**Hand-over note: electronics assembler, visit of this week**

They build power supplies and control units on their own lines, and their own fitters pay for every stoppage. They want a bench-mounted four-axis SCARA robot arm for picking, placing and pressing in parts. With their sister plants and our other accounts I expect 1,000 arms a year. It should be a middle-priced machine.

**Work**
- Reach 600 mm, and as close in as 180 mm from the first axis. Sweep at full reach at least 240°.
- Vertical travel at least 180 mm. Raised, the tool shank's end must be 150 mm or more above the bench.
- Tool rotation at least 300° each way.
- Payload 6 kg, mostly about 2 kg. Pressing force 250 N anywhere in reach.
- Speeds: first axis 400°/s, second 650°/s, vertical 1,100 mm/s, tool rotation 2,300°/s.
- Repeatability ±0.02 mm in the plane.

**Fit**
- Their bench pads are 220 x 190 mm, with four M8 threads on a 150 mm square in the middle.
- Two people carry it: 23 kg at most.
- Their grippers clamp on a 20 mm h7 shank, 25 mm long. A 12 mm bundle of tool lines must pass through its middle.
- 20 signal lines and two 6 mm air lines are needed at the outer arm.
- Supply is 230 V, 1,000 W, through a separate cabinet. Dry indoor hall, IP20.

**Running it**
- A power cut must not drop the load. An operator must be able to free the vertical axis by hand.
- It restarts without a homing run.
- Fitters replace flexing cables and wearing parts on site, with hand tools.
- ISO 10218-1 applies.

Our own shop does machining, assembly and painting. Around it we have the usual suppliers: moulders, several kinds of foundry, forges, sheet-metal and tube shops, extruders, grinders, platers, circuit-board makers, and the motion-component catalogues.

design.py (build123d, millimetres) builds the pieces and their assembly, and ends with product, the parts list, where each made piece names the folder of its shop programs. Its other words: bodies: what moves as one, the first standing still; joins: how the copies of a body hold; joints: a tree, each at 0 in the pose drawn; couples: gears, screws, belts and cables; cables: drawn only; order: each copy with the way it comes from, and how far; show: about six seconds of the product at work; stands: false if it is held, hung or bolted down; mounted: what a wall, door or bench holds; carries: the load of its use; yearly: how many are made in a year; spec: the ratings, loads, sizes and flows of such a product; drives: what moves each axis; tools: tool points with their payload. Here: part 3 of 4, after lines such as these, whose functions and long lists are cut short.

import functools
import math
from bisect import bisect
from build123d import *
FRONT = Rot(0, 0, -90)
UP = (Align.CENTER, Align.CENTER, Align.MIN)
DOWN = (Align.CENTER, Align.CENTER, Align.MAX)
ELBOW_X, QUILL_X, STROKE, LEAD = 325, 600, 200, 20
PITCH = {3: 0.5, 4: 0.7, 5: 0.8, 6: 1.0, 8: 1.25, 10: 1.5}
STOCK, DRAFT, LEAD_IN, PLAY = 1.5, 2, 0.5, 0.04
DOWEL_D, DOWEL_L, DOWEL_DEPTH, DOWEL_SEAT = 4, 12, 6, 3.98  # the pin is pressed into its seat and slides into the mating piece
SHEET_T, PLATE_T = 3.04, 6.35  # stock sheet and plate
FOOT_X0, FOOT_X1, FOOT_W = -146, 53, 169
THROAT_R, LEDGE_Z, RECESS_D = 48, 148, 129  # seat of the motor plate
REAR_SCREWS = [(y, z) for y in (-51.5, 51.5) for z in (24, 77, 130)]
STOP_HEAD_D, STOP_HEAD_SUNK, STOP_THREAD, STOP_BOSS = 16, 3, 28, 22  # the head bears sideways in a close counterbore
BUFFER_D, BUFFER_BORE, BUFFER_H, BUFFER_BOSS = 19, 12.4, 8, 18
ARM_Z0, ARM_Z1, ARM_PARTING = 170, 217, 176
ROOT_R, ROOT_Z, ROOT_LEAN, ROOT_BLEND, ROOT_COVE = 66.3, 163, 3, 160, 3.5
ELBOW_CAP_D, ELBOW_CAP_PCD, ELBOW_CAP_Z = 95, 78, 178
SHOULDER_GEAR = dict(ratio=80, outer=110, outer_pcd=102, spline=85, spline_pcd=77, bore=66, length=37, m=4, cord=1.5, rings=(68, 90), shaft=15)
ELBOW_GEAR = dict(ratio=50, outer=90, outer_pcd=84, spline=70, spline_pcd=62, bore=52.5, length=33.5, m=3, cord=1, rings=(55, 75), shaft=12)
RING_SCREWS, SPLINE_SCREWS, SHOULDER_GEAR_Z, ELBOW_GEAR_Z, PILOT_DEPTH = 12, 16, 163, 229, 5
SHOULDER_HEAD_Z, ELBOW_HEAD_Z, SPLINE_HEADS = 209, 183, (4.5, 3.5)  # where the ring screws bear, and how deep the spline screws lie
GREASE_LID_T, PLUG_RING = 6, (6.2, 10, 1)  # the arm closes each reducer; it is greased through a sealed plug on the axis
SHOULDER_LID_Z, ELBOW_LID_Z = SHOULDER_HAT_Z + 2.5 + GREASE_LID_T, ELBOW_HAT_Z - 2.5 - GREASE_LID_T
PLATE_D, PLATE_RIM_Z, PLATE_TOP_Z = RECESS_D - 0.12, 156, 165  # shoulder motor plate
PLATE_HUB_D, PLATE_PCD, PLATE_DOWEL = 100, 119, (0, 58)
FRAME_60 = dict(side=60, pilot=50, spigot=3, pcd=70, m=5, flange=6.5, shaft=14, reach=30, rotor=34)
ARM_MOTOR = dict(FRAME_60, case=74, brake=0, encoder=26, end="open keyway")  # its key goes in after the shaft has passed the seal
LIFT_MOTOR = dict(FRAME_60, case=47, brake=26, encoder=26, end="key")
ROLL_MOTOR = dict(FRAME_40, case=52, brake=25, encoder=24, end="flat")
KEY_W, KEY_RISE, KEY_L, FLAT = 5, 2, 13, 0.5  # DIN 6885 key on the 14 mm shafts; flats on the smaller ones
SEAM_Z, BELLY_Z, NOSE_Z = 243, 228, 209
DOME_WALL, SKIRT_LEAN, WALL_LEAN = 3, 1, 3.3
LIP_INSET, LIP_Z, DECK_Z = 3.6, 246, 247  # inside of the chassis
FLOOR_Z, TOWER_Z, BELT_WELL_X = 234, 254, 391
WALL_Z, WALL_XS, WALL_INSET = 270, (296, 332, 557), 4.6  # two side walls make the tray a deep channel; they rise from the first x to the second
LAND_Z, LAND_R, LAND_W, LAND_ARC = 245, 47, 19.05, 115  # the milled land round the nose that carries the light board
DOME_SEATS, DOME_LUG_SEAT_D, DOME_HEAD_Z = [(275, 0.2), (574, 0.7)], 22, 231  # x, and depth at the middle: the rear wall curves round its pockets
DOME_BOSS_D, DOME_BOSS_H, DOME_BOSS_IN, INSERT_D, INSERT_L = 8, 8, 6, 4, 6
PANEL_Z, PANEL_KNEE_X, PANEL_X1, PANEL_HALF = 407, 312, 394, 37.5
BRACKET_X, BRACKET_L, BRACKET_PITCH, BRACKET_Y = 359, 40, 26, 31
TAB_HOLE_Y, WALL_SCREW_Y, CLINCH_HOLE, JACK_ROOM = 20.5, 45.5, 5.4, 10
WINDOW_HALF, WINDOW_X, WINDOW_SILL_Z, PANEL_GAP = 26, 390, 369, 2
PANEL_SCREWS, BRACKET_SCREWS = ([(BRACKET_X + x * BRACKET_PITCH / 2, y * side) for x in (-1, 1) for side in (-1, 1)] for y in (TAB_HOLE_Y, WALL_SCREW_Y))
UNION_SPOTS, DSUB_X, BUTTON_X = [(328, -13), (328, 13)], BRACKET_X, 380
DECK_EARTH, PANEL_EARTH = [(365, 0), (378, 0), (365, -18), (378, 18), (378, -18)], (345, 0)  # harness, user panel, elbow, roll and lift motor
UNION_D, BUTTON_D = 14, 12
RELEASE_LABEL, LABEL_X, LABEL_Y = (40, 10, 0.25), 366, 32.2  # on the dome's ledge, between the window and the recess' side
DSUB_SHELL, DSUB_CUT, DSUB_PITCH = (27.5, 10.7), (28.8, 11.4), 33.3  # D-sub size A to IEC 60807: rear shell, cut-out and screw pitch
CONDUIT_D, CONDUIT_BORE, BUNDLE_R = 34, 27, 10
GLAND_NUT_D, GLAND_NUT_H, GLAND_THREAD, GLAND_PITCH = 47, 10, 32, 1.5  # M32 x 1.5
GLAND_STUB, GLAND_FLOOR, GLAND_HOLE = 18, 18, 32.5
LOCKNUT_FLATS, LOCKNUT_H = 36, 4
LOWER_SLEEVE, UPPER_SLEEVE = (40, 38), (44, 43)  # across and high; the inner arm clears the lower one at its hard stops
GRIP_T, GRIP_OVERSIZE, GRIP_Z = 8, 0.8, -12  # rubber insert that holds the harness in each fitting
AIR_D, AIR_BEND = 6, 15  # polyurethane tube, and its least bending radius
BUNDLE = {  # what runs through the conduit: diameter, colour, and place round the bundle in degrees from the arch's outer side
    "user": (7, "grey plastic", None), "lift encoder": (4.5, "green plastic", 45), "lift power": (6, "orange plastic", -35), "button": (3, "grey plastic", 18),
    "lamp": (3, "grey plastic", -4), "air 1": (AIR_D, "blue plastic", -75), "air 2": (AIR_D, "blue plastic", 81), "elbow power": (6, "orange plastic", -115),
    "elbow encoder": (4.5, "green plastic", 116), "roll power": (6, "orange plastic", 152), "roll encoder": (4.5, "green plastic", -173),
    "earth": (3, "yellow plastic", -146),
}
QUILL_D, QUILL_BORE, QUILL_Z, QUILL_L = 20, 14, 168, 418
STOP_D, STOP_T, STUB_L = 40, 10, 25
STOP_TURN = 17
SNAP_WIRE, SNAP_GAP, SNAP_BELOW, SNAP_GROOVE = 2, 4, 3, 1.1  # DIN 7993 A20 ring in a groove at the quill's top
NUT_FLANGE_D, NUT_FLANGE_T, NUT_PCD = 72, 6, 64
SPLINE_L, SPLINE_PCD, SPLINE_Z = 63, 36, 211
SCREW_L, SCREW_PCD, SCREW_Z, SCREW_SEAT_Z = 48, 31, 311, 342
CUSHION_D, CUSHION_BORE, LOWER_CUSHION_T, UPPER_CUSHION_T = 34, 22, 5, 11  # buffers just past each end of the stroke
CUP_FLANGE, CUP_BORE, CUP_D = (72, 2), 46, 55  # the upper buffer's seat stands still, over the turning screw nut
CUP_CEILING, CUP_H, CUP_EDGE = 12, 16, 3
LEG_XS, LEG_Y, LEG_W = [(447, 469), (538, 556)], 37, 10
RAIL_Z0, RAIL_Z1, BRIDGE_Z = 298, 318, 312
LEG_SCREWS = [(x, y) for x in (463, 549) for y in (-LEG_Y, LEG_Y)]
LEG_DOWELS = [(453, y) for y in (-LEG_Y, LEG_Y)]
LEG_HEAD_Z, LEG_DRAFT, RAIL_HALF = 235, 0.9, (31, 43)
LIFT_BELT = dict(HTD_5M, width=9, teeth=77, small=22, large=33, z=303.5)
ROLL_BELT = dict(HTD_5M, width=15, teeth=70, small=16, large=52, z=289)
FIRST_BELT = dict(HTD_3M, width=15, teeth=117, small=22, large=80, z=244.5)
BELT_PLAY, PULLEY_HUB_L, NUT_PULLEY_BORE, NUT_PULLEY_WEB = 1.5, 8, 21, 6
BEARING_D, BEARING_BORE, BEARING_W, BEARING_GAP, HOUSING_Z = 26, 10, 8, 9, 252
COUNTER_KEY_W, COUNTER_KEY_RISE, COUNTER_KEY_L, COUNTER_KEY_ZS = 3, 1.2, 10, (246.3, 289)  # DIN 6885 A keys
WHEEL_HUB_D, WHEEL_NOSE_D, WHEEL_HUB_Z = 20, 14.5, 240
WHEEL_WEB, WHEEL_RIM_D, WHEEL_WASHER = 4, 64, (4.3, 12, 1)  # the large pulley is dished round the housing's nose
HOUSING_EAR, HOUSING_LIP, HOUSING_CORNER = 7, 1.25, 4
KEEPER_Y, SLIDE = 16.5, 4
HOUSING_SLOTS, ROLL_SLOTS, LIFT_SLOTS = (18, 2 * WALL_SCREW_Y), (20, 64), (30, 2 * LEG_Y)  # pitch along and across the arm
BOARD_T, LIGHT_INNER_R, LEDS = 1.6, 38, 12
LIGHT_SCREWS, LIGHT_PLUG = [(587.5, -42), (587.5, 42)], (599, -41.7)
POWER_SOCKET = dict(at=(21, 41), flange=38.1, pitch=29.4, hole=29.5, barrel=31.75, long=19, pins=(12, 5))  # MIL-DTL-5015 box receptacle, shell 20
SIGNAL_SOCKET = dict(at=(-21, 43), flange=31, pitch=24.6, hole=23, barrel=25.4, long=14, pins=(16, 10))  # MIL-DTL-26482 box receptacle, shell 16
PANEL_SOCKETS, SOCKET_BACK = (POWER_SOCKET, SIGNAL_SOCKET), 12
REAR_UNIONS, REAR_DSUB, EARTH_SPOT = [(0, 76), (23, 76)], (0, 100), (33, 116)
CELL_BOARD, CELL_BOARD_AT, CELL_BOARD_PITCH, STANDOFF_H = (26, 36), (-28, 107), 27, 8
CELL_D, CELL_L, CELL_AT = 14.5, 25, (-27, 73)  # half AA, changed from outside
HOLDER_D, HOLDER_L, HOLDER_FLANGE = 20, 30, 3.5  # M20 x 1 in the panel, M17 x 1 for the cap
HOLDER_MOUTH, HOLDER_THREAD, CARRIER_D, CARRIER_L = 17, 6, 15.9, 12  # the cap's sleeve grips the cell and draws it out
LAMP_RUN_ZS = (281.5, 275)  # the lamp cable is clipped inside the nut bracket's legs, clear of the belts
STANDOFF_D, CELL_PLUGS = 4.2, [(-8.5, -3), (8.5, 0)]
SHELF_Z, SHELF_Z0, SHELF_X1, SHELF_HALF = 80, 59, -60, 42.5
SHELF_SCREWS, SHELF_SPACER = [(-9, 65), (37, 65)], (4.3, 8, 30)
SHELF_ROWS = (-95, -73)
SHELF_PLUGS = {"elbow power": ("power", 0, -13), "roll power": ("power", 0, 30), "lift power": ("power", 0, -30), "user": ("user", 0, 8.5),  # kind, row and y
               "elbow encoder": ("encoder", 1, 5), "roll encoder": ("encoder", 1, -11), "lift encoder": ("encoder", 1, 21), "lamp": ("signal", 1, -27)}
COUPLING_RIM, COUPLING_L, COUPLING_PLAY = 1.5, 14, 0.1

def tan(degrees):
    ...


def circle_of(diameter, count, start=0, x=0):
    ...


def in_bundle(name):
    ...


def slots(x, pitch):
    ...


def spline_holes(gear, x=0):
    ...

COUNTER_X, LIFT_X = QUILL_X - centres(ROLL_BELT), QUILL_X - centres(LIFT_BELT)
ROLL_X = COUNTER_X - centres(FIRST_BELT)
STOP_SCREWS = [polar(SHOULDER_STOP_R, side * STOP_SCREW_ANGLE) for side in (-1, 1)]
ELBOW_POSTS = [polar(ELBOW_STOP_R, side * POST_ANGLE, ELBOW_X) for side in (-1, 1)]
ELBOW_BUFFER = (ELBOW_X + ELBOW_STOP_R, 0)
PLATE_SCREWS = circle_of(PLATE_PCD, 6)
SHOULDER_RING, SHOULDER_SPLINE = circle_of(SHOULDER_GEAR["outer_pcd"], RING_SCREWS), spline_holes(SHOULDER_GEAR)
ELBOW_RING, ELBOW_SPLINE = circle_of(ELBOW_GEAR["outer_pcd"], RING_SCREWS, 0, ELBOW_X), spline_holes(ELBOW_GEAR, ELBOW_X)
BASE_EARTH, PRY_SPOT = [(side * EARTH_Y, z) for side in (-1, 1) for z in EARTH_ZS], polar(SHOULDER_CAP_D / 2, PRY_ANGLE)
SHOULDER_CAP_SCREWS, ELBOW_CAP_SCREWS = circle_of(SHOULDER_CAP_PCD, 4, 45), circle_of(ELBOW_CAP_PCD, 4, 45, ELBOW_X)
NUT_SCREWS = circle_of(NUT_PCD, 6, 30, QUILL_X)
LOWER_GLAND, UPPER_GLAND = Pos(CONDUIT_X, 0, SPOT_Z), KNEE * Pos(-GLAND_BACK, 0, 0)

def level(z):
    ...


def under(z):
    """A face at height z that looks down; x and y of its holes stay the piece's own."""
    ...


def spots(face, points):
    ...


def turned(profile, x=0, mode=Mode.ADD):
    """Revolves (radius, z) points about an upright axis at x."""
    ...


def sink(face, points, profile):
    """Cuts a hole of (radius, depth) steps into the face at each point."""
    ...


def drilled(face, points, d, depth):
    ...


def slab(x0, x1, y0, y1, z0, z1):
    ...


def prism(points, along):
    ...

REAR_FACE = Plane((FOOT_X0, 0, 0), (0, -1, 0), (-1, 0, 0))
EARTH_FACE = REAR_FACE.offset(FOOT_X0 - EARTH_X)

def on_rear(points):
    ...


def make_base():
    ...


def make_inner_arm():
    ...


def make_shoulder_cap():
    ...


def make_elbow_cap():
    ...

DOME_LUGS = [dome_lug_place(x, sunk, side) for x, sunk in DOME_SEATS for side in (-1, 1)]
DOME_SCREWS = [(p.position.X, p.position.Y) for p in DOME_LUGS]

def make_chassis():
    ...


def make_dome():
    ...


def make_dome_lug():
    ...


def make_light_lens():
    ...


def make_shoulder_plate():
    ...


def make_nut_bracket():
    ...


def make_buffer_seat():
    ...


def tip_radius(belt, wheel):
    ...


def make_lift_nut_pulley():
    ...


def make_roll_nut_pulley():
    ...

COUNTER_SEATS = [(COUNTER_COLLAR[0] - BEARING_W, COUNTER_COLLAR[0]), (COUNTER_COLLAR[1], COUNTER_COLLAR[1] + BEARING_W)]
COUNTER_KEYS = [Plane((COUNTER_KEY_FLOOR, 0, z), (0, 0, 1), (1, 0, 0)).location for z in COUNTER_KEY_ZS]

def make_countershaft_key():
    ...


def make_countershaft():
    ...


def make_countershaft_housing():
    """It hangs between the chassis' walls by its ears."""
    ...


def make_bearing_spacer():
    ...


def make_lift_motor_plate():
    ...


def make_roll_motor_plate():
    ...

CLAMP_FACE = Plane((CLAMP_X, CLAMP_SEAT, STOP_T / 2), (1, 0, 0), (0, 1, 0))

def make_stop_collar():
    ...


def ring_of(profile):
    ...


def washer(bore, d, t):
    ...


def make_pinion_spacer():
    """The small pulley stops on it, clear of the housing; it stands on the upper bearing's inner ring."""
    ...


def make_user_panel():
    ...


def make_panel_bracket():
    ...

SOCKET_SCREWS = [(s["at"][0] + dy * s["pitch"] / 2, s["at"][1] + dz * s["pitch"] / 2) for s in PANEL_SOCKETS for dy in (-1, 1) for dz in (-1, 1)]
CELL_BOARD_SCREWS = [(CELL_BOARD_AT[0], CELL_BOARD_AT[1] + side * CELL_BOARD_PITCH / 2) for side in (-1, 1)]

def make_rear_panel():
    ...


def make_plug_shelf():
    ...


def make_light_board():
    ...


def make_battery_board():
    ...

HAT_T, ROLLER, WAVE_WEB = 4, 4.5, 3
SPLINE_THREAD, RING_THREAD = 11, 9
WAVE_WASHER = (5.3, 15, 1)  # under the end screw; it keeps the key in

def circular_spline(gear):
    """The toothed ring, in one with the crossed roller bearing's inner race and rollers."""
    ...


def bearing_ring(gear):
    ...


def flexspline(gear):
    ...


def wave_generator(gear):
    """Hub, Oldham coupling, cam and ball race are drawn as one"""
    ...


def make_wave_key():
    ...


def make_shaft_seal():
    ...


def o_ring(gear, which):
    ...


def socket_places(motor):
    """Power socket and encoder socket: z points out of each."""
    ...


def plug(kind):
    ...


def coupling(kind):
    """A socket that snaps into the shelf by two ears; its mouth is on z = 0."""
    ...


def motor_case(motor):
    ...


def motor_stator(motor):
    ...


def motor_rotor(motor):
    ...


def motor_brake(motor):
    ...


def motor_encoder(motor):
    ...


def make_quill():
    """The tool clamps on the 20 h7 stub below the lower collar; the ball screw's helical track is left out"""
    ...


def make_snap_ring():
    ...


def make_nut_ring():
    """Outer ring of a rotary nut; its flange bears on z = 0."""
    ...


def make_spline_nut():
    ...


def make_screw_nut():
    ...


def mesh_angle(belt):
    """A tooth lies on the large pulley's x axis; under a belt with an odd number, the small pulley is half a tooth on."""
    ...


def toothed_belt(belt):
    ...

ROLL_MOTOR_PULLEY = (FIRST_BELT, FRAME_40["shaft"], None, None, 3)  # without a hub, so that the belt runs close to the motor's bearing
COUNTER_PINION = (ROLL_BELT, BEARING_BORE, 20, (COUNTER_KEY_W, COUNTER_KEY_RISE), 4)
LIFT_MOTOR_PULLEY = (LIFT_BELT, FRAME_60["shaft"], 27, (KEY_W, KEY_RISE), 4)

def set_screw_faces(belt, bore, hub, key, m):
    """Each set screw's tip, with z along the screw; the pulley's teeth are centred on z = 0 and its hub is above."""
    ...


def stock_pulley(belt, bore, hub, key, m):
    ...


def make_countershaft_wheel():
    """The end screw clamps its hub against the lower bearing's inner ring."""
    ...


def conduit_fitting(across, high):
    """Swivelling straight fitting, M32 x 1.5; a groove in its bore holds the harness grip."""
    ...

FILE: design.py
def make_harness_grip():
    with BuildPart() as grip:
        with BuildSketch():
            Circle((CONDUIT_BORE + GRIP_OVERSIZE) / 2)
            for name, (d, _, _) in BUNDLE.items():
                with Locations(in_bundle(name)):
                    Circle(d / 2, mode=Mode.SUBTRACT)
        extrude(amount=GRIP_T / 2, both=True)
    return grip.part


def hexagon(flats, z0, z1):
    return prism([(x, y, z0) for x, y in circle_of(flats / math.cos(math.pi / 6), 6, 30)], (0, 0, z1 - z0))


def panel_nut(thread, flats, height):
    with BuildPart() as nut:
        add(hexagon(flats, -height, 0))
        drilled(level(0), [(0, 0)], thread, height)
    return nut.part


def make_conduit_locknut():
    with BuildPart() as nut:
        with BuildSketch():
            RegularPolygon(LOCKNUT_FLATS / 2, 6, major_radius=False)
            Circle(GLAND_THREAD / 2, mode=Mode.SUBTRACT)
        extrude(amount=LOCKNUT_H)
        Cone(0.48 * LOCKNUT_FLATS + 1.73 * LOCKNUT_H, 0.48 * LOCKNUT_FLATS, LOCKNUT_H, align=UP, mode=Mode.INTERSECT)
    return nut.part


UNION_OUT, UNION_IN, UNION_DEPTH = 16, 16, 12
BLANK_D, BLANK_NECK, BLANK_H = 8, 3, 6  # the arm's two unions are shut until a tool is piped


def make_air_union():
    inner = UNION_OUT + UNION_IN - UNION_DEPTH
    with BuildPart() as union:
        add(hexagon(17, 0, 6))
        turned([(0, -UNION_IN), (UNION_D / 2, -UNION_IN), (UNION_D / 2, 0), (6.5, 0), (6.5, UNION_OUT - 3), (4.5, UNION_OUT - 3), (4.5, UNION_OUT - 1.5),
                (6, UNION_OUT - 1.5), (6, UNION_OUT), (0, UNION_OUT)])
        sink(level(UNION_OUT), [(0, 0)], [(AIR_D / 2, 0), (AIR_D / 2, UNION_DEPTH), (2, UNION_DEPTH), (2, inner), (AIR_D / 2, inner), (AIR_D / 2, inner + UNION_DEPTH)])
    return union.part


def make_blanking_plug():
    r, head = AIR_D / 2, BLANK_D / 2
    return ring_of([(0, -UNION_DEPTH), (r - LEAD_IN, -UNION_DEPTH), (r, LEAD_IN - UNION_DEPTH), (r, BLANK_NECK), (head, BLANK_NECK), (head, BLANK_H - 0.5),
                    (head - 0.5, BLANK_H), (0, BLANK_H)])


DSUB_BACK, DSUB_FLANGE = 10, 0.8

def make_dsub_socket():
    """D-sub shell size A, 26 contacts."""
    with BuildPart() as socket:
        with BuildSketch():
            RectangleRounded(39.2, 12.5, 1.5)
            with GridLocations(DSUB_PITCH, 0, 2, 1):
                Circle(1.6, mode=Mode.SUBTRACT)
        extrude(amount=DSUB_FLANGE)
        with BuildSketch():
            Trapezoid(24.7, 7.9, 80)
            fillet(vertices(), 2)
        extrude(amount=6.8)
        with BuildSketch():
            RectangleRounded(*DSUB_SHELL, 2.5)
        extrude(amount=-DSUB_BACK)
        drilled(level(6.8), [(2.29 * (k - (n - 1) / 2), y) for y, n in ((-2, 9), (0, 9), (2, 8)) for k in range(n)], 1, 4)
    return socket.part


def make_jack_screw():
    with BuildPart() as screw:
        add(hexagon(4.75, 0, 4.8))
        Cylinder(1.5, 5, align=DOWN)
        drilled(level(4.8), [(0, 0)], 2.8, 3.5)
    return screw.part


SOCKET_FLANGE = 2.5


def round_socket(at, flange, pitch, hole, barrel, long, pins):
    """Flange socket with two rings of pins and a coding rib."""
    r, back, floor = barrel / 2, -SHEET_T - SOCKET_BACK, max(long - 13, SOCKET_FLANGE + 1)
    with BuildPart() as socket:
        with BuildSketch():
            RectangleRounded(flange, flange, 3)
            with GridLocations(pitch, pitch, 2, 2):
                Circle(1.6, mode=Mode.SUBTRACT)
        extrude(amount=SOCKET_FLANGE)
        turned([(0, back), (hole / 2 - 0.3, back), (hole / 2 - 0.3, 0), (r - 1, 0), (r - 1, floor - 2), (r, floor - 1), (r, long), (r - 2, long), (r - 2, floor),
                (0, floor)])
        add(slab(-1, 1, r - 3.5, r - 1.5, floor, long - 1))
        add([Solid.make_cylinder(0.6, 8, Plane((x, y, floor))) for x, y in circle_of(1.2 * r, pins[0]) + circle_of(0.65 * r, pins[1])])
    return socket.part


BUTTON_TRAVEL, BUTTON_BACK = 1.5, 23


def make_button_body():
    with BuildPart() as body:
        turned([(0, -18), (5, -18), (5, -12), (BUTTON_D / 2, -12), (BUTTON_D / 2, 0), (7, 0), (7, 0.7), (6.2, 1.5), (4.6, 1.5), (4.6, -1 - BUTTON_TRAVEL),
                (0, -1 - BUTTON_TRAVEL)])
        add([slab(x - 0.25, x + 0.25, -1.1, 1.1, -BUTTON_BACK, -18) for x in (-1.2, 1.2)])
    return body.part


def make_button():
    return ring_of([(0, -1), (4.5, -1), (4.5, 1.5), (4.2, 1.8), (0, 1.8)])


def make_release_label():
    """Its print isn't drawn."""
    length, width, thick = RELEASE_LABEL
    with BuildPart() as label:
        with BuildSketch():
            RectangleRounded(length, width, 1)
        extrude(amount=thick)
    return label.part


LUG_T, LUG_ARM, LUG_H, LOCK_WASHER = 0.8, 8, 11, (4.3, 8, 0.5)  # the washer's teeth aren't drawn


def make_earth_lug():
    with BuildPart() as lug:
        with BuildSketch():
            with Locations((LUG_ARM / 2, 0)):
                SlotCenterToCenter(LUG_ARM, 8)
            Circle(2.15, mode=Mode.SUBTRACT)
        extrude(amount=LUG_T)
        with Locations((LUG_ARM, 0)):
            Cylinder(2.3, LUG_H, align=UP)
    return lug.part


def make_cell():
    return ring_of([(0, -CELL_L / 2), (CELL_D / 2, -CELL_L / 2), (CELL_D / 2, CELL_L / 2 - 1), (2.2, CELL_L / 2 - 1), (2.2, CELL_L / 2), (0, CELL_L / 2)])


CELL_FLOOR = 2 - HOLDER_L


def make_cell_holder():
    """The contact lies sunk in its floor, where only the cell's plus pole reaches it."""
    r, bore, mouth, seat_z = HOLDER_D / 2, CELL_D / 2 + 0.25, HOLDER_MOUTH / 2, HOLDER_FLANGE - HOLDER_THREAD - 0.5
    room, step = CARRIER_D / 2 + 0.2, seat_z - CARRIER_L - 0.5
    return ring_of([(0, -HOLDER_L), (r, -HOLDER_L), (r, 0), (r + 3, 0), (r + 3, HOLDER_FLANGE), (mouth, HOLDER_FLANGE), (mouth, seat_z), (room, seat_z), (room, step),
                    (bore, step - 1), (bore, CELL_FLOOR + 0.7), (2.8, CELL_FLOOR + 0.7), (2.8, CELL_FLOOR), (0, CELL_FLOOR)])


def make_cell_cap():
    """Its slit sleeve grips the cell, and its contact bears on the minus pole; a coin turns it."""
    r, rim, foot, top, pole = HOLDER_MOUTH / 2, HOLDER_D / 2 + 1, HOLDER_FLANGE - HOLDER_THREAD, HOLDER_FLANGE + 5, CELL_FLOOR + CELL_L
    grip, sleeve, lip = CELL_D / 2 - 0.02, CARRIER_D / 2, foot - CARRIER_L
    with BuildPart() as cell_cap:
        turned([(0, pole), (2.5, pole), (2.5, foot), (grip, foot), (grip, lip + 0.5), (grip + 0.3, lip), (sleeve, lip), (sleeve, foot), (r, foot), (r, HOLDER_FLANGE),
                (rim, HOLDER_FLANGE), (rim, top - 0.8), (rim - 0.8, top), (0, top)])
        add([slab(-7, 7, -1.2, 1.2, top - 2.5, top), slab(-r, r, -1, 1, lip, pole - 1)], mode=Mode.SUBTRACT)
    return cell_cap.part


CLIP_SIDE, CLIP_H = 9, 5


def make_cable_clip():
    """Sticks with its face z = 0; the cable runs along x."""
    with BuildPart() as clip:
        Box(CLIP_SIDE, CLIP_SIDE, 1, align=UP)
        add(slab(-3, 3, -2.6, 2.6, 0, CLIP_H))
        add([Solid.make_cylinder(1.5, 8, Plane((-4, 0, 2.55), z_dir=(1, 0, 0))), slab(-4, 4, -1, 1, 3, CLIP_H)], mode=Mode.SUBTRACT)
    return clip.part


def make_lock_nut():
    with BuildPart() as nut:
        add(hexagon(7, 0, 3.2))
        turned([(0, 3.2), (3.3, 3.2), (2.8, 5), (0, 5)])
        drilled(level(5), [(0, 0)], 4, 5)
    return nut.part


KEYS = {3: 2.5, 4: 3, 5: 4, 6: 5, 8: 6, 10: 8}
CAP_HEAD = {3: 5.5, 4: 7, 5: 8.5, 6: 10, 8: 13, 10: 16}
WASHER_D, WASHER_T, SET_SCREW_L = 9, 0.8, 4


@functools.cache
def screw(standard, m, length):
    if standard == "DIN6900":
        return Pos(0, 0, WASHER_T) * screw("ISO4762", m, length) + washer(m - 1, WASHER_D, WASHER_T)
    r, tip = m / 2, 0.12 * m
    head, key = {"ISO4762": ([(r, 0), (CAP_HEAD[m] / 2, 0), (CAP_HEAD[m] / 2, 0.9 * m), (0.45 * CAP_HEAD[m], m), (0, m)], KEYS[m]),
                 "ISO7380": ([(r, 0), (0.95 * m, 0), (0.95 * m, 0.08 * m), (0.8 * m, 0.3 * m), (0.42 * m, 0.55 * m), (0, 0.55 * m)], KEYS[m] - 0.5),
                 "ISO10642": ([(r, -0.62 * m), (1.12 * m, 0), (0, 0)], KEYS[m] - 0.5),
                 "ISO4026": ([(r, 0), (0, 0)], m / 2)}[standard]
    with BuildPart() as part:
        turned([(0, -length), (r - tip, -length), (r, tip - length), *head])
        add(hexagon(key, head[-1][1] - 0.48 * m, head[-1][1]), mode=Mode.SUBTRACT)
    return part.part


def make_dowel():
    r = DOWEL_D / 2
    return ring_of([(0, 0), (r - 0.4, 0), (r, 0.4), (r, DOWEL_L - 0.4), (r - 0.4, DOWEL_L), (0, DOWEL_L)])


def make_insert():
    return ring_of([(1.5, -INSERT_L), (INSERT_D / 2, -INSERT_L), (INSERT_D / 2, 0), (1.5, 0)])


def make_clinch_nut():
    return ring_of([(2, -0.9), (CLINCH_HOLE / 2, -0.9), (CLINCH_HOLE / 2, 0), (3.95, 0), (3.95, 2), (2, 2)])


# ---------------------------------------------------------------- where things sit
FLIP = Rot(180, 0, 0)
REAR_OUT = REAR_FACE.offset(SHEET_T)
REAR_IN = Plane((FOOT_X0, 0, 0), (0, 1, 0), (1, 0, 0))
PANEL_TOP, PANEL_UNDER = level(PANEL_Z), under(PANEL_Z - SHEET_T)
ROLL_FACE_Z, LIFT_FACE_Z = TOWER_Z + PLATE_T, RAIL_Z1 + PLATE_T


def place(x, z, turn=0):
    return Pos(x, 0, z) * Rot(0, 0, turn)


SHOULDER_UNIT, ELBOW_UNIT = place(0, SHOULDER_GEAR_Z), place(ELBOW_X, ELBOW_GEAR_Z) * FLIP
# Each motor's sockets face a free side: the roll motor's to the left, the others' to the rear.
SHOULDER_MOTOR_AT, ELBOW_MOTOR_AT = place(0, LEDGE_Z, 180), place(ELBOW_X, DECK_Z, 180) * FLIP
LIFT_MOTOR_AT, ROLL_MOTOR_AT = place(LIFT_X, LIFT_FACE_Z, 180) * FLIP, place(ROLL_X, ROLL_FACE_Z, 90) * FLIP
MOTORS = {"shoulder": (ARM_MOTOR, SHOULDER_MOTOR_AT), "elbow": (ARM_MOTOR, ELBOW_MOTOR_AT), "roll": (ROLL_MOTOR, ROLL_MOTOR_AT), "lift": (LIFT_MOTOR, LIFT_MOTOR_AT)}
MOTOR_PLUGS = {f"{name} {kind}": (kind, frame * p) for name, (motor, frame) in MOTORS.items() for kind, p in socket_places(motor).items()}
COUPLINGS = {name: (kind, Pos(SHELF_ROWS[row], y, SHELF_Z + COUPLING_RIM)) for name, (kind, row, y) in SHELF_PLUGS.items()}
PULLEYS = {"roll motor": (ROLL_MOTOR_PULLEY, place(ROLL_X, FIRST_BELT["z"], mesh_angle(FIRST_BELT))), "pinion": (COUNTER_PINION, place(COUNTER_X, ROLL_BELT["z"])),
           "lift motor": (LIFT_MOTOR_PULLEY, place(LIFT_X, LIFT_BELT["z"], mesh_angle(LIFT_BELT)))}
ROLL_PULLEY_AT, LIFT_PULLEY_AT = place(QUILL_X, SPLINE_Z + SPLINE_L), place(QUILL_X, SCREW_Z) * FLIP
COLLARS = [place(QUILL_X, z, STOP_TURN) for z in (QUILL_Z + STUB_L, QUILL_Z + QUILL_L - STOP_T)]
CUP_Z = SCREW_SEAT_Z + NUT_FLANGE_T
BEARINGS = [place(COUNTER_X, z) for z, _ in COUNTER_SEATS]
KEEPERS = [(COUNTER_X, -KEEPER_Y), (COUNTER_X, KEEPER_Y)]
WHEEL_END = spots(under(WHEEL_HUB_Z), [(COUNTER_X, 0)])[0]
DSUBS = [spots(REAR_OUT, on_rear([REAR_DSUB]))[0], place(DSUB_X, PANEL_Z, 90)]
UNIONS = spots(REAR_OUT, on_rear(REAR_UNIONS)) + [p * Rot(0, 0, 90) for p in spots(PANEL_TOP, UNION_SPOTS)]
SOCKETS = spots(REAR_OUT, on_rear(s["at"] for s in PANEL_SOCKETS))
BASE_LUGS = [p * Rot(0, 0, 180 * (p.position.Y < 0)) for p in spots(EARTH_FACE, on_rear(BASE_EARTH))]
DECK_LUGS = [p * Rot(0, 0, -90) for p in spots(level(DECK_Z), DECK_EARTH)]
PANEL_LUGS = [spots(REAR_IN, [EARTH_SPOT])[0] * Rot(0, 0, 180), spots(PANEL_UNDER, [PANEL_EARTH])[0] * Rot(0, 0, -90)]
GRIPS = [LOWER_GLAND * Pos(0, 0, GRIP_Z) * Rot(0, 180, 0), UPPER_GLAND * Pos(0, 0, GRIP_Z)]
BUFFER_AT = spots(under(BELLY_Z), [ELBOW_BUFFER])[0]
GREASE_HOLES = spots(level(SHOULDER_LID_Z), [(0, 0)]) + spots(under(ELBOW_LID_Z), [(ELBOW_X, 0)])
SHAFT_ENDS = [unit * place(0, gear["shaft"], 180) for unit, gear in ((SHOULDER_UNIT, SHOULDER_GEAR), (ELBOW_UNIT, ELBOW_GEAR))]
KEY_SEAT = Location((FRAME_60["shaft"] / 2 + KEY_RISE - KEY_W, 0, (WAVE_WEB - KEY_L) / 2), (0, 90, 0))
LOCKNUT_AT = UPPER_GLAND * Pos(0, 0, -SHEET_T) * FLIP * Rot(0, 0, 30)
CLIPS = [Pos(sum(xs) / 2, LEG_W / 2 - LEG_Y + (z - WALL_Z + STOCK) * tan(LEG_DRAFT), z) * Rot(-90 - LEG_DRAFT, 0, 0) for xs, z in zip(LEG_XS, LAMP_RUN_ZS)]
CELL_BOARD_PLACE = spots(REAR_IN.offset(STANDOFF_H - SHEET_T), [CELL_BOARD_AT])[0]
HOLDER_AT = spots(REAR_OUT, on_rear([CELL_AT]))[0]
BUTTON_AT = place(BUTTON_X, PANEL_Z)


def of_kind(kind, *tables):
    return [p for table in tables for k, p in table.values() if k == kind]


def set_screws(*names):
    return {f"{name} set": [PULLEYS[name][1] * face.offset(SET_SCREW_L).location for face in set_screw_faces(*PULLEYS[name][0])] for name in names}


def within(frame, places):
    return [frame * p for p in places]


def motor_screws(name):
    motor, frame = MOTORS[name]
    return within(frame, spots(under(-motor["flange"]), circle_of(motor["pcd"], 4, 45)))


# Every fastener: its size, then what it is used for and where each one's bearing face lies.
# All are set with medium threadlocker, except the dome's, and the earth screws, which bear on machined bare metal and are locked by toothed washers or lock nuts.
FASTENERS = {
    "ISO4762 M3x6": {"sockets": spots(REAR_OUT.offset(SOCKET_FLANGE), on_rear(SOCKET_SCREWS)),
                     "battery board": spots(REAR_IN.offset(STANDOFF_H - SHEET_T + BOARD_T), CELL_BOARD_SCREWS)},
    "ISO4762 M3x8": {"light board": spots(level(LAND_Z + BOARD_T), LIGHT_SCREWS)},
    "ISO4762 M3x20": {"elbow spline": spots(level(DECK_Z - SPLINE_HEADS[1]), ELBOW_SPLINE), "elbow ring": spots(under(ELBOW_HEAD_Z), ELBOW_RING),
                      "dome": spots(under(DOME_HEAD_Z), DOME_SCREWS)},
    "ISO4762 M4x10": {"roll motor": motor_screws("roll"), "brackets": spots(level(WALL_Z + SHEET_T), BRACKET_SCREWS)},
    "ISO4762 M4x12": {"spline nut": spots(level(DECK_Z + NUT_FLANGE_T), NUT_SCREWS)},
    "ISO4762 M4x16": {"lower collar": [COLLARS[0] * CLAMP_FACE.location], "upper collar": [COLLARS[1] * CLAMP_FACE.location],
                      "screw nut": spots(level(CUP_Z + CUP_FLANGE[1]), NUT_SCREWS)},
    "ISO4762 M4x20": {"shoulder spline": spots(under(LEDGE_Z + SPLINE_HEADS[0]), SHOULDER_SPLINE), "shoulder ring": spots(level(SHOULDER_HEAD_Z), SHOULDER_RING)},
    "ISO4762 M4x40": {"shelf": spots(REAR_OUT, on_rear(SHELF_SCREWS))},
    "ISO4762 M5x12": {"shoulder wave": [SHAFT_ENDS[0] * Pos(0, 0, WAVE_WEB + WAVE_WASHER[2])], "elbow wave": [SHAFT_ENDS[1] * Pos(0, 0, WAVE_WEB + WAVE_WASHER[2])],
                      "roll pulley": within(ROLL_PULLEY_AT, spots(level(NUT_PULLEY_WEB), circle_of(SPLINE_PCD, 6))),
                      "lift pulley": within(LIFT_PULLEY_AT, spots(level(NUT_PULLEY_WEB), circle_of(SCREW_PCD, 6))), "lift motor": motor_screws("lift")},
    "ISO4762 M5x14": {"shoulder motor": motor_screws("shoulder"), "elbow motor": motor_screws("elbow")},
    "ISO4762 M5x16": {"shoulder plate": spots(level(PLATE_RIM_Z), PLATE_SCREWS)},
    "ISO4762 M5x45": {"nut bracket": spots(under(LEG_HEAD_Z), LEG_SCREWS)},
    "ISO4762 M8x16": {"elbow stop": [BUFFER_AT]},
    "ISO4762 M10x16": {"elbow posts": spots(level(ARM_Z1), ELBOW_POSTS)},
    "ISO4762 M10x25": {"shoulder stops": spots(under(ROOT_Z + STOP_HEAD_SUNK), STOP_SCREWS)},
    "ISO7380 M4x10": {"rear panel": spots(REAR_OUT, on_rear(REAR_SCREWS)), "rear earth": spots(REAR_OUT, on_rear([EARTH_SPOT])),
                      "user panel": spots(PANEL_TOP, PANEL_SCREWS), "panel earth": spots(PANEL_TOP, [PANEL_EARTH]),
                      "base earth": [p * Pos(0, 0, LUG_T + LOCK_WASHER[2]) for p in BASE_LUGS], "arm earth": [p * Pos(0, 0, LUG_T + LOCK_WASHER[2]) for p in DECK_LUGS],
                      "wheel": [WHEEL_END * Pos(0, 0, WHEEL_WASHER[2])]},
    "ISO7380 M6x8": {"grease plugs": [p * Pos(0, 0, PLUG_RING[2]) for p in GREASE_HOLES]},
    "ISO10642 M3x8": {"shoulder cap": spots(level(ARM_Z1), SHOULDER_CAP_SCREWS), "elbow cap": spots(under(ELBOW_CAP_Z - SHEET_T), ELBOW_CAP_SCREWS)},
    "ISO4026 M3x4": set_screws("roll motor"),
    "ISO4026 M4x4": set_screws("pinion", "lift motor"),
    "DIN6900 M4x8": {"keepers": spots(under(HOUSING_Z), KEEPERS)},
    "DIN6900 M4x16": {"housing": spots(level(WALL_Z + HOUSING_EAR), slots(COUNTER_X, HOUSING_SLOTS)),
                      "roll plate": spots(level(ROLL_FACE_Z), slots(ROLL_X, ROLL_SLOTS)), "lift plate": spots(level(LIFT_FACE_Z), slots(LIFT_X, LIFT_SLOTS))},
}
KINDS = {"ISO4762": "Cap screw", "ISO7380": "Button screw", "ISO10642": "Countersunk screw", "ISO4026": "Set screw", "DIN6900": "Washer screw"}


def fastener_name(size):
    return f"{KINDS[size.split()[0]]} {size.split()[1]}"


def fastener_sizes(size):
    standard, thread = size.split()
    return standard, *map(int, thread[1:].split("x"))


def fasteners(size):
    return [FRONT * p * screw(*fastener_sizes(size)) for places in FASTENERS[size].values() for p in places]


def used_for(*uses):
    names = []
    for size, table in FASTENERS.items():
        row = [use for use, places in table.items() for _ in places]
        names += [f"{fastener_name(size)}-{k + 1}" for k, use in enumerate(row) if use in uses]
    return names


def copies(places, shape):
    return [FRONT * p * shape for p in places]


def o_ring_place(unit, gear, which):
    return unit * Pos(0, 0, gear["length"] - 0.39 * gear["cord"] if which else 0.39 * gear["cord"])


if __name__ == "__main__":
    arm_motors = [SHOULDER_MOTOR_AT, ELBOW_MOTOR_AT]
    assembly = Compound(children=[
        FRONT * make_base(),  # Base-1
        FRONT * make_inner_arm(),  # Inner arm-1
        FRONT * make_chassis(),  # Outer arm chassis-1
        FRONT * make_dome(),  # Dome-1
        *copies(DOME_LUGS, make_dome_lug()),  # Dome lug
        *copies([p * Pos(0, 0, INSERT_L) for p in DOME_LUGS], make_insert()),  # Dome insert
        FRONT * make_light_lens(),  # Light lens-1
        FRONT * Pos(LABEL_X, LABEL_Y, PANEL_Z + PANEL_GAP + DOME_WALL) * make_release_label(),  # Release label-1
        FRONT * place(0, ARM_Z1 - SHEET_T) * make_shoulder_cap(),  # Shoulder cap-1
        FRONT * place(ELBOW_X, ELBOW_CAP_Z) * FLIP * make_elbow_cap(),  # Elbow cap-1
        FRONT * make_shoulder_plate(),  # Shoulder motor plate-1
        FRONT * SHOULDER_UNIT * circular_spline(SHOULDER_GEAR),  # Shoulder circular spline-1
        FRONT * SHOULDER_UNIT * bearing_ring(SHOULDER_GEAR),  # Shoulder bearing ring-1
        FRONT * SHOULDER_UNIT * flexspline(SHOULDER_GEAR),  # Shoulder flexspline-1
        FRONT * SHOULDER_UNIT * Rot(0, 0, 180) * wave_generator(SHOULDER_GEAR),  # Shoulder wave generator-1
        FRONT * o_ring_place(SHOULDER_UNIT, SHOULDER_GEAR, 0) * o_ring(SHOULDER_GEAR, 0),  # Shoulder spline O-ring-1
        FRONT * o_ring_place(SHOULDER_UNIT, SHOULDER_GEAR, 1) * o_ring(SHOULDER_GEAR, 1),  # Shoulder flange O-ring-1
        FRONT * ELBOW_UNIT * circular_spline(ELBOW_GEAR),  # Elbow circular spline-1
        FRONT * ELBOW_UNIT * bearing_ring(ELBOW_GEAR),  # Elbow bearing ring-1
        FRONT * ELBOW_UNIT * flexspline(ELBOW_GEAR),  # Elbow flexspline-1
        FRONT * ELBOW_UNIT * Rot(0, 0, 180) * wave_generator(ELBOW_GEAR),  # Elbow wave generator-1
        FRONT * o_ring_place(ELBOW_UNIT, ELBOW_GEAR, 0) * o_ring(ELBOW_GEAR, 0),  # Elbow spline O-ring-1
        FRONT * o_ring_place(ELBOW_UNIT, ELBOW_GEAR, 1) * o_ring(ELBOW_GEAR, 1),  # Elbow flange O-ring-1
        *copies([m * Pos(0, 0, FRAME_60["spigot"] + 1) for m in arm_motors], make_shaft_seal()),  # Shaft seal
        *copies([p * KEY_SEAT for p in SHAFT_ENDS], make_wave_key()),  # Wave generator key
        *copies([p * Pos(0, 0, WAVE_WEB) for p in SHAFT_ENDS], washer(*WAVE_WASHER)),  # Wave generator washer
        *copies(GREASE_HOLES, washer(*PLUG_RING)),  # Grease plug seal
        *copies(arm_motors, motor_case(ARM_MOTOR)),  # Arm motor case
        *copies(arm_motors, motor_stator(ARM_MOTOR)),  # Arm motor stator
        *copies(arm_motors, motor_rotor(ARM_MOTOR)),  # Arm motor rotor
        *copies(arm_motors, motor_encoder(ARM_MOTOR)),  # Arm motor encoder
        FRONT * LIFT_MOTOR_AT * motor_case(LIFT_MOTOR),  # Lift motor case-1
        FRONT * LIFT_MOTOR_AT * motor_stator(LIFT_MOTOR),  # Lift motor stator-1
        FRONT * place(LIFT_X, LIFT_FACE_Z, mesh_angle(LIFT_BELT)) * FLIP * motor_rotor(LIFT_MOTOR),  # Lift motor rotor-1
        FRONT * LIFT_MOTOR_AT * motor_brake(LIFT_MOTOR),  # Lift motor brake-1
        FRONT * LIFT_MOTOR_AT * motor_encoder(LIFT_MOTOR),  # Lift motor encoder-1
        FRONT * ROLL_MOTOR_AT * motor_case(ROLL_MOTOR),  # Roll motor case-1
        FRONT * ROLL_MOTOR_AT * motor_stator(ROLL_MOTOR),  # Roll motor stator-1
        FRONT * place(ROLL_X, ROLL_FACE_Z, mesh_angle(FIRST_BELT)) * FLIP * motor_rotor(ROLL_MOTOR),  # Roll motor rotor-1
        FRONT * ROLL_MOTOR_AT * motor_brake(ROLL_MOTOR),  # Roll motor brake-1
        FRONT * ROLL_MOTOR_AT * motor_encoder(ROLL_MOTOR),  # Roll motor encoder-1
        *copies(of_kind("power", MOTOR_PLUGS, COUPLINGS), plug("power")),  # Power plug
        *copies(of_kind("encoder", MOTOR_PLUGS, COUPLINGS), plug("encoder")),  # Encoder plug
        *copies(of_kind("signal", COUPLINGS), plug("signal")),  # Signal plug
        *copies(of_kind("user", COUPLINGS), plug("user")),  # User plug
        *copies(of_kind("power", COUPLINGS), coupling("power")),  # Power coupling
        *copies(of_kind("encoder", COUPLINGS), coupling("encoder")),  # Encoder coupling
        *copies(of_kind("signal", COUPLINGS), coupling("signal")),  # Signal coupling
        *copies(of_kind("user", COUPLINGS), coupling("user")),  # User coupling
        FRONT * place(LIFT_X, RAIL_Z1) * make_lift_motor_plate(),  # Lift motor plate-1
        FRONT * place(ROLL_X, TOWER_Z) * make_roll_motor_plate(),  # Roll motor plate-1
        FRONT * make_nut_bracket(),  # Nut bracket-1
        FRONT * place(QUILL_X, QUILL_Z) * make_quill(),  # Quill-1
        FRONT * place(QUILL_X, SPLINE_Z) * make_spline_nut(),  # Spline nut-1
        FRONT * place(QUILL_X, DECK_Z) * make_nut_ring(),  # Spline nut ring-1
        FRONT * place(QUILL_X, SCREW_Z) * make_screw_nut(),  # Screw nut-1
        FRONT * place(QUILL_X, SCREW_SEAT_Z) * make_nut_ring(),  # Screw nut ring-1
        FRONT * place(QUILL_X, SPLINE_Z - LOWER_CUSHION_T) * washer(CUSHION_BORE, CUSHION_D, LOWER_CUSHION_T),  # Lower quill buffer-1
        FRONT * place(QUILL_X, CUP_Z) * make_buffer_seat(),  # Buffer seat-1
        FRONT * place(QUILL_X, CUP_Z + CUP_H) * washer(CUSHION_BORE, CUSHION_D, UPPER_CUSHION_T),  # Upper quill buffer-1
        *copies(COLLARS, make_stop_collar()),  # Stop collar
        FRONT * place(QUILL_X, QUILL_Z + QUILL_L - SNAP_BELOW) * make_snap_ring(),  # Snap ring-1
        FRONT * ROLL_PULLEY_AT * make_roll_nut_pulley(),  # Roll nut pulley-1
        FRONT * LIFT_PULLEY_AT * make_lift_nut_pulley(),  # Lift nut pulley-1
        FRONT * PULLEYS["roll motor"][1] * stock_pulley(*ROLL_MOTOR_PULLEY),  # Roll motor pulley-1
        FRONT * place(COUNTER_X, FIRST_BELT["z"]) * make_countershaft_wheel(),  # Countershaft large pulley-1
        FRONT * PULLEYS["pinion"][1] * stock_pulley(*COUNTER_PINION),  # Countershaft small pulley-1
        FRONT * PULLEYS["lift motor"][1] * stock_pulley(*LIFT_MOTOR_PULLEY),  # Lift motor pulley-1
        FRONT * place(ROLL_X, FIRST_BELT["z"]) * toothed_belt(FIRST_BELT),  # First roll belt-1
        FRONT * place(COUNTER_X, ROLL_BELT["z"]) * toothed_belt(ROLL_BELT),  # Second roll belt-1
        FRONT * place(LIFT_X, LIFT_BELT["z"]) * toothed_belt(LIFT_BELT),  # Lift belt-1
        FRONT * place(COUNTER_X, 0) * make_countershaft(),  # Countershaft-1
        *copies(within(place(COUNTER_X, 0), COUNTER_KEYS), make_countershaft_key()),  # Countershaft key
        FRONT * WHEEL_END * washer(*WHEEL_WASHER),  # Countershaft washer-1
        FRONT * place(COUNTER_X, HOUSING_Z) * make_countershaft_housing(),  # Countershaft housing-1
        FRONT * place(COUNTER_X, HOUSING_Z + BEARING_W) * make_bearing_spacer(),  # Bearing spacer-1
        *copies(BEARINGS, washer(BEARING_BORE, 15.1, BEARING_W)),  # Bearing inner ring
        *copies(BEARINGS, washer(15.7, BEARING_D, BEARING_W)),  # Bearing outer ring
        FRONT * place(COUNTER_X, COUNTER_SEATS[1][1]) * make_pinion_spacer(),  # Pinion spacer-1
        FRONT * BUFFER_AT * washer(BUFFER_BORE, BUFFER_D, BUFFER_H),  # Stop buffer-1
        *copies(spots(level(LEDGE_Z - DOWEL_DEPTH + 0.5), [PLATE_DOWEL]) + spots(level(WALL_Z - DOWEL_DEPTH + 0.5), LEG_DOWELS), make_dowel()),  # Dowel
        *copies([place(BRACKET_X, WALL_Z, turn) for turn in (0, 180)], make_panel_bracket()),  # Panel bracket
        *copies(spots(PANEL_UNDER.offset(SHEET_T), PANEL_SCREWS), make_clinch_nut()),  # Clinch nut
        FRONT * make_user_panel(),  # User panel-1
        FRONT * REAR_FACE.location * make_rear_panel(),  # Rear panel-1
        FRONT * make_plug_shelf(),  # Plug shelf-1
        *copies(spots(REAR_IN, SHELF_SCREWS), washer(*SHELF_SPACER)),  # Shelf spacer
        FRONT * LOWER_GLAND * conduit_fitting(*LOWER_SLEEVE),  # Base conduit fitting-1
        FRONT * UPPER_GLAND * conduit_fitting(*UPPER_SLEEVE),  # Arm conduit fitting-1
        *copies(GRIPS, make_harness_grip()),  # Harness grip
        FRONT * LOCKNUT_AT * make_conduit_locknut(),  # Conduit locknut-1
        *copies(UNIONS, make_air_union()),  # Air union
        *copies([p * Pos(0, 0, -SHEET_T) for p in UNIONS], panel_nut(UNION_D, 17, 4)),  # Air union nut

        *copies([p * Pos(0, 0, UNION_OUT) for p in UNIONS[2:]], make_blanking_plug()),  # Blanking plug
        *copies(DSUBS, make_dsub_socket()),  # User socket
        *copies([p * Pos(side * DSUB_PITCH / 2, 0, DSUB_FLANGE) for p in DSUBS for side in (-1, 1)], make_jack_screw()),  # Jack screw
        FRONT * SOCKETS[0] * round_socket(**POWER_SOCKET),  # Power socket-1
        FRONT * SOCKETS[1] * round_socket(**SIGNAL_SOCKET),  # Signal socket-1
        FRONT * BUTTON_AT * make_button_body(),  # Brake button body-1
        FRONT * BUTTON_AT * make_button(),  # Brake button-1
        FRONT * BUTTON_AT * Pos(0, 0, -SHEET_T) * panel_nut(BUTTON_D, 14, 3),  # Brake button nut-1
        *copies(BASE_LUGS + DECK_LUGS + PANEL_LUGS, make_earth_lug()),  # Earth lug
        *copies([p * Pos(0, 0, LUG_T) for p in BASE_LUGS + DECK_LUGS], washer(*LOCK_WASHER)),  # Earth washer
        *copies([p * Pos(0, 0, LUG_T) for p in PANEL_LUGS], make_lock_nut()),  # Earth nut
        *copies(CLIPS, make_cable_clip()),  # Cable clip
        FRONT * place(QUILL_X, LAND_Z) * make_light_board(),  # Light board-1
        FRONT * CELL_BOARD_PLACE * make_battery_board(),  # Battery board-1
        *copies(spots(REAR_IN.offset(-SHEET_T), CELL_BOARD_SCREWS), washer(3, STANDOFF_D, STANDOFF_H)),  # Standoff
        FRONT * HOLDER_AT * make_cell_holder(),  # Battery holder-1
        FRONT * HOLDER_AT * Pos(0, 0, -SHEET_T) * panel_nut(HOLDER_D, 24, 3),  # Battery holder nut-1
        FRONT * HOLDER_AT * Pos(0, 0, CELL_FLOOR + CELL_L / 2) * FLIP * make_cell(),  # Encoder battery-1
        FRONT * HOLDER_AT * make_cell_cap(),  # Battery cap-1
        *fasteners("ISO4762 M3x6"),  # Cap screw M3x6
        *fasteners("ISO4762 M3x8"),  # Cap screw M3x8
        *fasteners("ISO4762 M3x20"),  # Cap screw M3x20
        *fasteners("ISO4762 M4x10"),  # Cap screw M4x10
        *fasteners("ISO4762 M4x12"),  # Cap screw M4x12
        *fasteners("ISO4762 M4x16"),  # Cap screw M4x16
        *fasteners("ISO4762 M4x20"),  # Cap screw M4x20
        *fasteners("ISO4762 M4x40"),  # Cap screw M4x40
        *fasteners("ISO4762 M5x12"),  # Cap screw M5x12
        *fasteners("ISO4762 M5x14"),  # Cap screw M5x14
        *fasteners("ISO4762 M5x16"),  # Cap screw M5x16
        *fasteners("ISO4762 M5x45"),  # Cap screw M5x45
        *fasteners("ISO4762 M8x16"),  # Cap screw M8x16
        *fasteners("ISO4762 M10x16"),  # Cap screw M10x16
        *fasteners("ISO4762 M10x25"),  # Cap screw M10x25
        *fasteners("ISO7380 M4x10"),  # Button screw M4x10
        *fasteners("ISO7380 M6x8"),  # Button screw M6x8
        *fasteners("ISO10642 M3x8"),  # Countersunk screw M3x8
        *fasteners("ISO4026 M3x4"),  # Set screw M3x4
        *fasteners("ISO4026 M4x4"),  # Set screw M4x4
        *fasteners("DIN6900 M4x8"),  # Washer screw M4x8
        *fasteners("DIN6900 M4x16"),  # Washer screw M4x16
    ])


# ---------------------------------------------------------------- the product
def at(*point):
    """A point or a way along the arm, in the product's frame."""
    x, y, z = Vector(*point)
    return [round(y, 3), round(-x, 3), round(z, 3)]


def several(name, *numbers):
    return [f"{name}-{n}" for n in numbers or [1]]


def parts(prefix, *names, copy=1):
    return [f"{prefix} {name}-{copy}" for name in names]


def made(name, material, finish, **more):
    return {name: {"folder": name.lower().replace(" ", "_"), "material": material, "finish": finish, **more}}


def bought(name, what, material, finish, grams, **more):
    return {name: {"bought": what, "material": material, "finish": finish, "grams": grams, **more}}


def threads(face, points, d, depth, pitch=None, male=False):
    return [{"male": male, "d": d, "pitch": pitch or PITCH[d], "from": [round(v, 3) for v in p.position],
             "to": [round(v, 3) for v in (p * Pos(0, 0, -depth)).position]} for p in spots(face, points)]


def centre_thread(d, pitch, length, male):
    return threads(level(0), [(0, 0)], d, length, pitch, male)


def reducer_pieces(joint, gear, size, grams):
    what = f"strain wave reducer, hat type with crossed roller bearing and Oldham coupling, size {size}, {gear['ratio']} to 1"
    return {**bought(f"{joint} circular spline", what, "alloy steel", "grey steel", grams[0],
                     threads=threads(under(0), spline_holes(gear), gear["m"], SPLINE_THREAD)),
            **bought(f"{joint} bearing ring", what, "bearing steel", "bright steel", grams[1],
                     threads=threads(level(gear["length"] - HAT_T), circle_of(gear["outer_pcd"], RING_SCREWS), gear["m"], RING_THREAD)),
            **bought(f"{joint} flexspline", what, "alloy steel", "blackened steel", grams[2]),
            **bought(f"{joint} wave generator", what, "alloy steel", "bright steel", grams[3]),
            **{f"{joint} {face} O-ring": {"bought": f"ORING {bore}x{gear['cord']}", "material": "rubber NBR"}
               for face, bore in zip(("spline", "flange"), gear["rings"])}}


def motor_pieces(prefix, motor, what, grams):
    end = threads(level(motor["reach"]), [(0, 0)], 5, 12) if motor["end"] == "open keyway" else []
    return {**bought(f"{prefix} motor case", what, "aluminium", "black paint", grams[0]), **bought(f"{prefix} motor stator", what, "copper", "copper", grams[1]),
            **bought(f"{prefix} motor rotor", what, "steel", "bright steel", grams[2], threads=end),
            **bought(f"{prefix} motor encoder", what, "PBT-GF30", "dark red plastic", grams[3]),
            **(bought(f"{prefix} motor brake", what, "steel", "dark grey paint", grams[4]) if motor["brake"] else {})}


def pulley_name(belt, wheel, bore):
    return f"round-tooth {belt['pitch']} mm, {belt[wheel]} teeth, {belt['width']} mm belt, bore {bore}"


def pulley_piece(name, pulley, grams):
    belt, bore, hub, key, m = pulley
    wall = (hub / 2 if hub else tip_radius(belt, "small") - belt["groove"][0]) - bore / 2
    holes = [t for face in set_screw_faces(*pulley) for t in threads(face.offset(wall), [(0, 0)], m, wall)]
    return bought(name, f"flanged timing pulley{' with hub' if hub else ''}, {pulley_name(belt, 'small', bore)}{', keyway' if key else ''}", "aluminium 6061", "aluminium",
                  grams, threads=holes)


def belt_piece(name, belt, grams):
    return bought(name, f"timing belt round-tooth {belt['pitch']} mm, {belt['width']} wide, endless, {belt['teeth'] * belt['pitch']}mm long, {belt['teeth']} teeth",
                  "rubber", "black rubber", grams, flexible=True)


def connector_pieces(kind, poles, finish, grams):
    return {**bought(f"{kind} plug", f"keyed latching plug, {poles}", "PBT-GF30", finish, grams),
            **bought(f"{kind} coupling", f"keyed snap-in panel socket, {poles}", "PA6", finish, grams)}


def fitting_piece(name, kind, grams):
    return bought(name, f"swivelling conduit fitting M32 x 1.5, {kind}, slotted flange, for corrugated conduit {CONDUIT_D}", "PA6", "#1c1c1c plastic", grams,
                  threads=centre_thread(GLAND_THREAD, GLAND_PITCH, GLAND_STUB, True))


def fastener_piece(size):
    standard, m, length = fastener_sizes(size)
    if standard != "DIN6900":
        return {fastener_name(size): {"bought": size, **({"finish": "zinc steel"} if m == 10 else {})}}
    return bought(fastener_name(size), f"socket cap screw M{m} x {length} with captive washer, DIN 6900", "steel", "zinc steel", round(1.2 + 0.08 * length, 1),
                  threads=centre_thread(m, PITCH[m], length - WASHER_T, True))


SILVER = "#c3c5c8 paint"
QUILL_SET = f"ball screw and spline shaft {QUILL_D} x {LEAD} lead, hollow, ends machined, with rotary ball screw nut in its angular contact support bearing"
SPLINE_SET = f"rotary ball spline nut {QUILL_D} with support bearing"
BUTTON = "panel push button 12 mm, momentary, flush, 2 A"
CELL_HOLDER = "panel-mount holder for one half-length cell, with polarised contact, screw cap that carries the cell, and lead"
PIECES = {
    **made("Base", "aluminium A356", SILVER), **made("Inner arm", "aluminium A356", SILVER), **made("Outer arm chassis", "aluminium A356", "#a9abae paint"),
    **made("Nut bracket", "aluminium A356", "aluminium"), **made("Dome", "PC-ABS V0", "#f4f4f6 plastic"), **made("Light lens", "PC", "#25e8a5 plastic"),
    **made("Dome lug", "PC-ABS V0", "#f4f4f6 plastic"), "Dome insert": {"bought": f"INSERT M3x{INSERT_L}"},
    **made("Shoulder cap", "aluminium 5052-H32", SILVER), **made("Elbow cap", "aluminium 5052-H32", SILVER),
    **made("Shoulder motor plate", "aluminium 6061-T6", "aluminium"),
    **made("Lift motor plate", "mild steel S235", "zinc steel"), **made("Roll motor plate", "mild steel S235", "zinc steel"),
    **made("Lift nut pulley", "aluminium 6061-T6", "aluminium"), **made("Roll nut pulley", "aluminium 6061-T6", "aluminium"),
    **made("Countershaft", "steel C45", "bright steel"), **made("Countershaft housing", "aluminium 6061-T6", "aluminium"),
    **made("Stop collar", "steel C45", "chrome"),
    **made("Bearing spacer", "aluminium 6061-T6", "aluminium"), **made("Buffer seat", "aluminium 6061-T6", "aluminium"),
    **made("Pinion spacer", "free-cutting steel 11SMnPb30", "zinc steel"),
    **made("Panel bracket", "mild steel S235", "zinc steel"), **made("User panel", "mild steel S235", "zinc steel"),
    **made("Rear panel", "mild steel S235", "zinc steel"), **made("Plug shelf", "mild steel S235", "zinc steel"),
    **made("Light board", "FR4", "white plastic"), **made("Battery board", "FR4", "green plastic"),
    **reducer_pieces("Shoulder", SHOULDER_GEAR, 25, (480, 560, 170, 130)), **reducer_pieces("Elbow", ELBOW_GEAR, 20, (320, 330, 110, 90)),
    **motor_pieces("Arm", ARM_MOTOR, "AC servo motor 230 V 400 W, 60 mm flange, 1.27 N m, 6000 rpm, with absolute encoder", (300, 570, 340, 90)),
    **motor_pieces("Lift", LIFT_MOTOR, "AC servo motor 230 V 200 W, 60 mm flange, 0.64 N m, 6000 rpm, with 24 V brake and absolute encoder",
                   (220, 290, 220, 90, 380)),
    **motor_pieces("Roll", ROLL_MOTOR, "AC servo motor 230 V 100 W, 40 mm flange, 0.32 N m, 6000 rpm, with 24 V brake and absolute encoder",
                   (110, 190, 90, 50, 200)),
    **bought("Shaft seal", "rotary shaft seal 14 x 26 x 7, type A, FKM", "rubber FKM", "black rubber", 5),
    **bought("Wave generator key", f"square-ended parallel key DIN6885 B {KEY_W} x {KEY_W} x {KEY_L + WAVE_WEB}, steel C45", "steel C45", "bright steel", 3.1),
    **bought("Wave generator washer", "large or penny washer ISO7093 M5, 15 x 1, zinc steel", "mild steel", "zinc steel", 1.2),
    **bought("Grease plug seal", "flat sealing ring DIN 7603 6 x 10 x 1, copper, for M6", "copper", "copper", 0.4),
    **connector_pieces("Power", "servo power and brake, 6 poles, 250 V 9 A", "black plastic", 4), **connector_pieces("Encoder", "encoder, 7 poles", "black plastic", 3),
    **connector_pieces("Signal", "4 poles, 60 V 3 A", "grey plastic", 3), **connector_pieces("User", "20 poles, 60 V 3 A", "grey plastic", 6),
    **bought("Shelf spacer", f"aluminium round spacer M4 x {SHELF_SPACER[2]}, plain, outside {SHELF_SPACER[1]}", "aluminium", "aluminium", 2.9),
    **bought("Quill", QUILL_SET, "bearing steel", "chrome", 515), **bought("Screw nut ring", QUILL_SET, "bearing steel", "grey steel", 220),
    **bought("Screw nut", QUILL_SET, "bearing steel", "bright steel", 430, threads=threads(under(0), circle_of(SCREW_PCD, 6), 5, 8)),
    **bought("Spline nut ring", SPLINE_SET, "bearing steel", "grey steel", 220),
    **bought("Spline nut", SPLINE_SET, "bearing steel", "bright steel", 520, threads=threads(level(SPLINE_L), circle_of(SPLINE_PCD, 6), 5, 8)),
    **bought("Lower quill buffer", f"urethane damper ring {CUSHION_BORE} x {CUSHION_D} x {LOWER_CUSHION_T}", "TPU", "light grey rubber", 3),
    **bought("Upper quill buffer", f"urethane damper ring {CUSHION_BORE} x {CUSHION_D} x {UPPER_CUSHION_T}", "TPU", "light grey rubber", 7),
    **bought("Snap ring", f"round wire snap ring DIN 7993 A{QUILL_D}, on a shaft {QUILL_D}, wire {SNAP_WIRE}", "spring steel", "bright steel", 1.44),
    **bought("Stop buffer", f"urethane sleeve {BUFFER_BORE} x {BUFFER_D} x {BUFFER_H}", "TPU", "light grey rubber", 1.6),
    **pulley_piece("Roll motor pulley", ROLL_MOTOR_PULLEY, 13), **pulley_piece("Countershaft small pulley", COUNTER_PINION, 23),
    **pulley_piece("Lift motor pulley", LIFT_MOTOR_PULLEY, 35),
    **bought("Countershaft large pulley", f"webbed timing pulley without flanges, {pulley_name(FIRST_BELT, 'large', BEARING_BORE)}, keyway", "aluminium 6061", "aluminium", 88),
    **bought("Countershaft key", f"parallel key DIN6885 A {COUNTER_KEY_W} x {COUNTER_KEY_W} x {COUNTER_KEY_L}, steel C45", "steel C45", "bright steel", 0.7),
    **bought("Countershaft washer", "large or penny washer ISO7093 M4, 12 x 1, zinc steel", "mild steel", "zinc steel", 0.8),
    **belt_piece("First roll belt", FIRST_BELT, 11), **belt_piece("Second roll belt", ROLL_BELT, 18), **belt_piece("Lift belt", LIFT_BELT, 13),
    "Bearing inner ring": {"bought": "BEARING 6000"}, "Bearing outer ring": {"bought": "BEARING 6000"}, "Dowel": {"bought": f"ISO2338 {DOWEL_D}x{DOWEL_L}"},
    "Clinch nut": {"bought": "CLINCH M4"}, "Standoff": {"bought": f"STANDOFF M3x{STANDOFF_H}"},
    **fitting_piece("Base conduit fitting", "slim", 28), **fitting_piece("Arm conduit fitting", "long", 42),
    **bought("Harness grip", f"slit multi-hole cable insert for M32 fittings, {len(BUNDLE)} holes", "rubber NBR", "black rubber", 4),
    **bought("Conduit locknut", "hex lock nut M32x1.5, 36 across flats, 4 high", "brass", "nickel", 12,
             threads=threads(level(LOCKNUT_H), [(0, 0)], GLAND_THREAD, LOCKNUT_H, GLAND_PITCH)),
    **bought("Air union", "push-in bulkhead union M14 x 1, 6 mm tube, 10 bar", "brass", "nickel", 24, threads=centre_thread(UNION_D, 1, UNION_IN, True)),
    **bought("Air union nut", "panel nut M14 x 1", "brass", "nickel", 3, threads=centre_thread(UNION_D, 1, 4, False)),
    **bought("Blanking plug", f"push-in blanking plug, {AIR_D} mm", "PA6", "black plastic", 0.9),
    **bought("User socket", "D-sub panel socket, shell A, 26 contacts, 3 A", "steel", "nickel", 10),
    **bought("Jack screw", "D-sub jack screw M3", "brass", "nickel", 1, threads=centre_thread(3, 0.5, 5, True)),
    **bought("Power socket", "box receptacle MS3102A20-29P, 17 poles, 500 V 13 A", "aluminium", "olive paint", 45),
    **bought("Signal socket", "box receptacle MS3112E16-26P, 26 poles, 600 V 7.5 A", "aluminium", "olive paint", 25),
    **bought("Brake button body", BUTTON, "stainless steel 304", "stainless steel", 5, threads=centre_thread(BUTTON_D, 0.75, 12, True)),
    **bought("Brake button", BUTTON, "stainless steel 304", "stainless steel", 0.8),
    **bought("Brake button nut", "panel nut M12 x 0.75", "brass", "nickel", 1.1, threads=centre_thread(BUTTON_D, 0.75, 3, False)),
    **bought("Release label", "self-adhesive polycarbonate label 40 x 10, printed: hold the quill, then press", "PC", "yellow plastic", 0.1),
    **bought("Earth lug", "ring terminal M4, upright, 1.5 mm2", "copper", "tin", 1), "Earth nut": {"bought": "ISO10511 M4"},
    **bought("Earth washer", "toothed lock washer DIN 6797 A, M4", "spring steel", "zinc steel", 0.1),
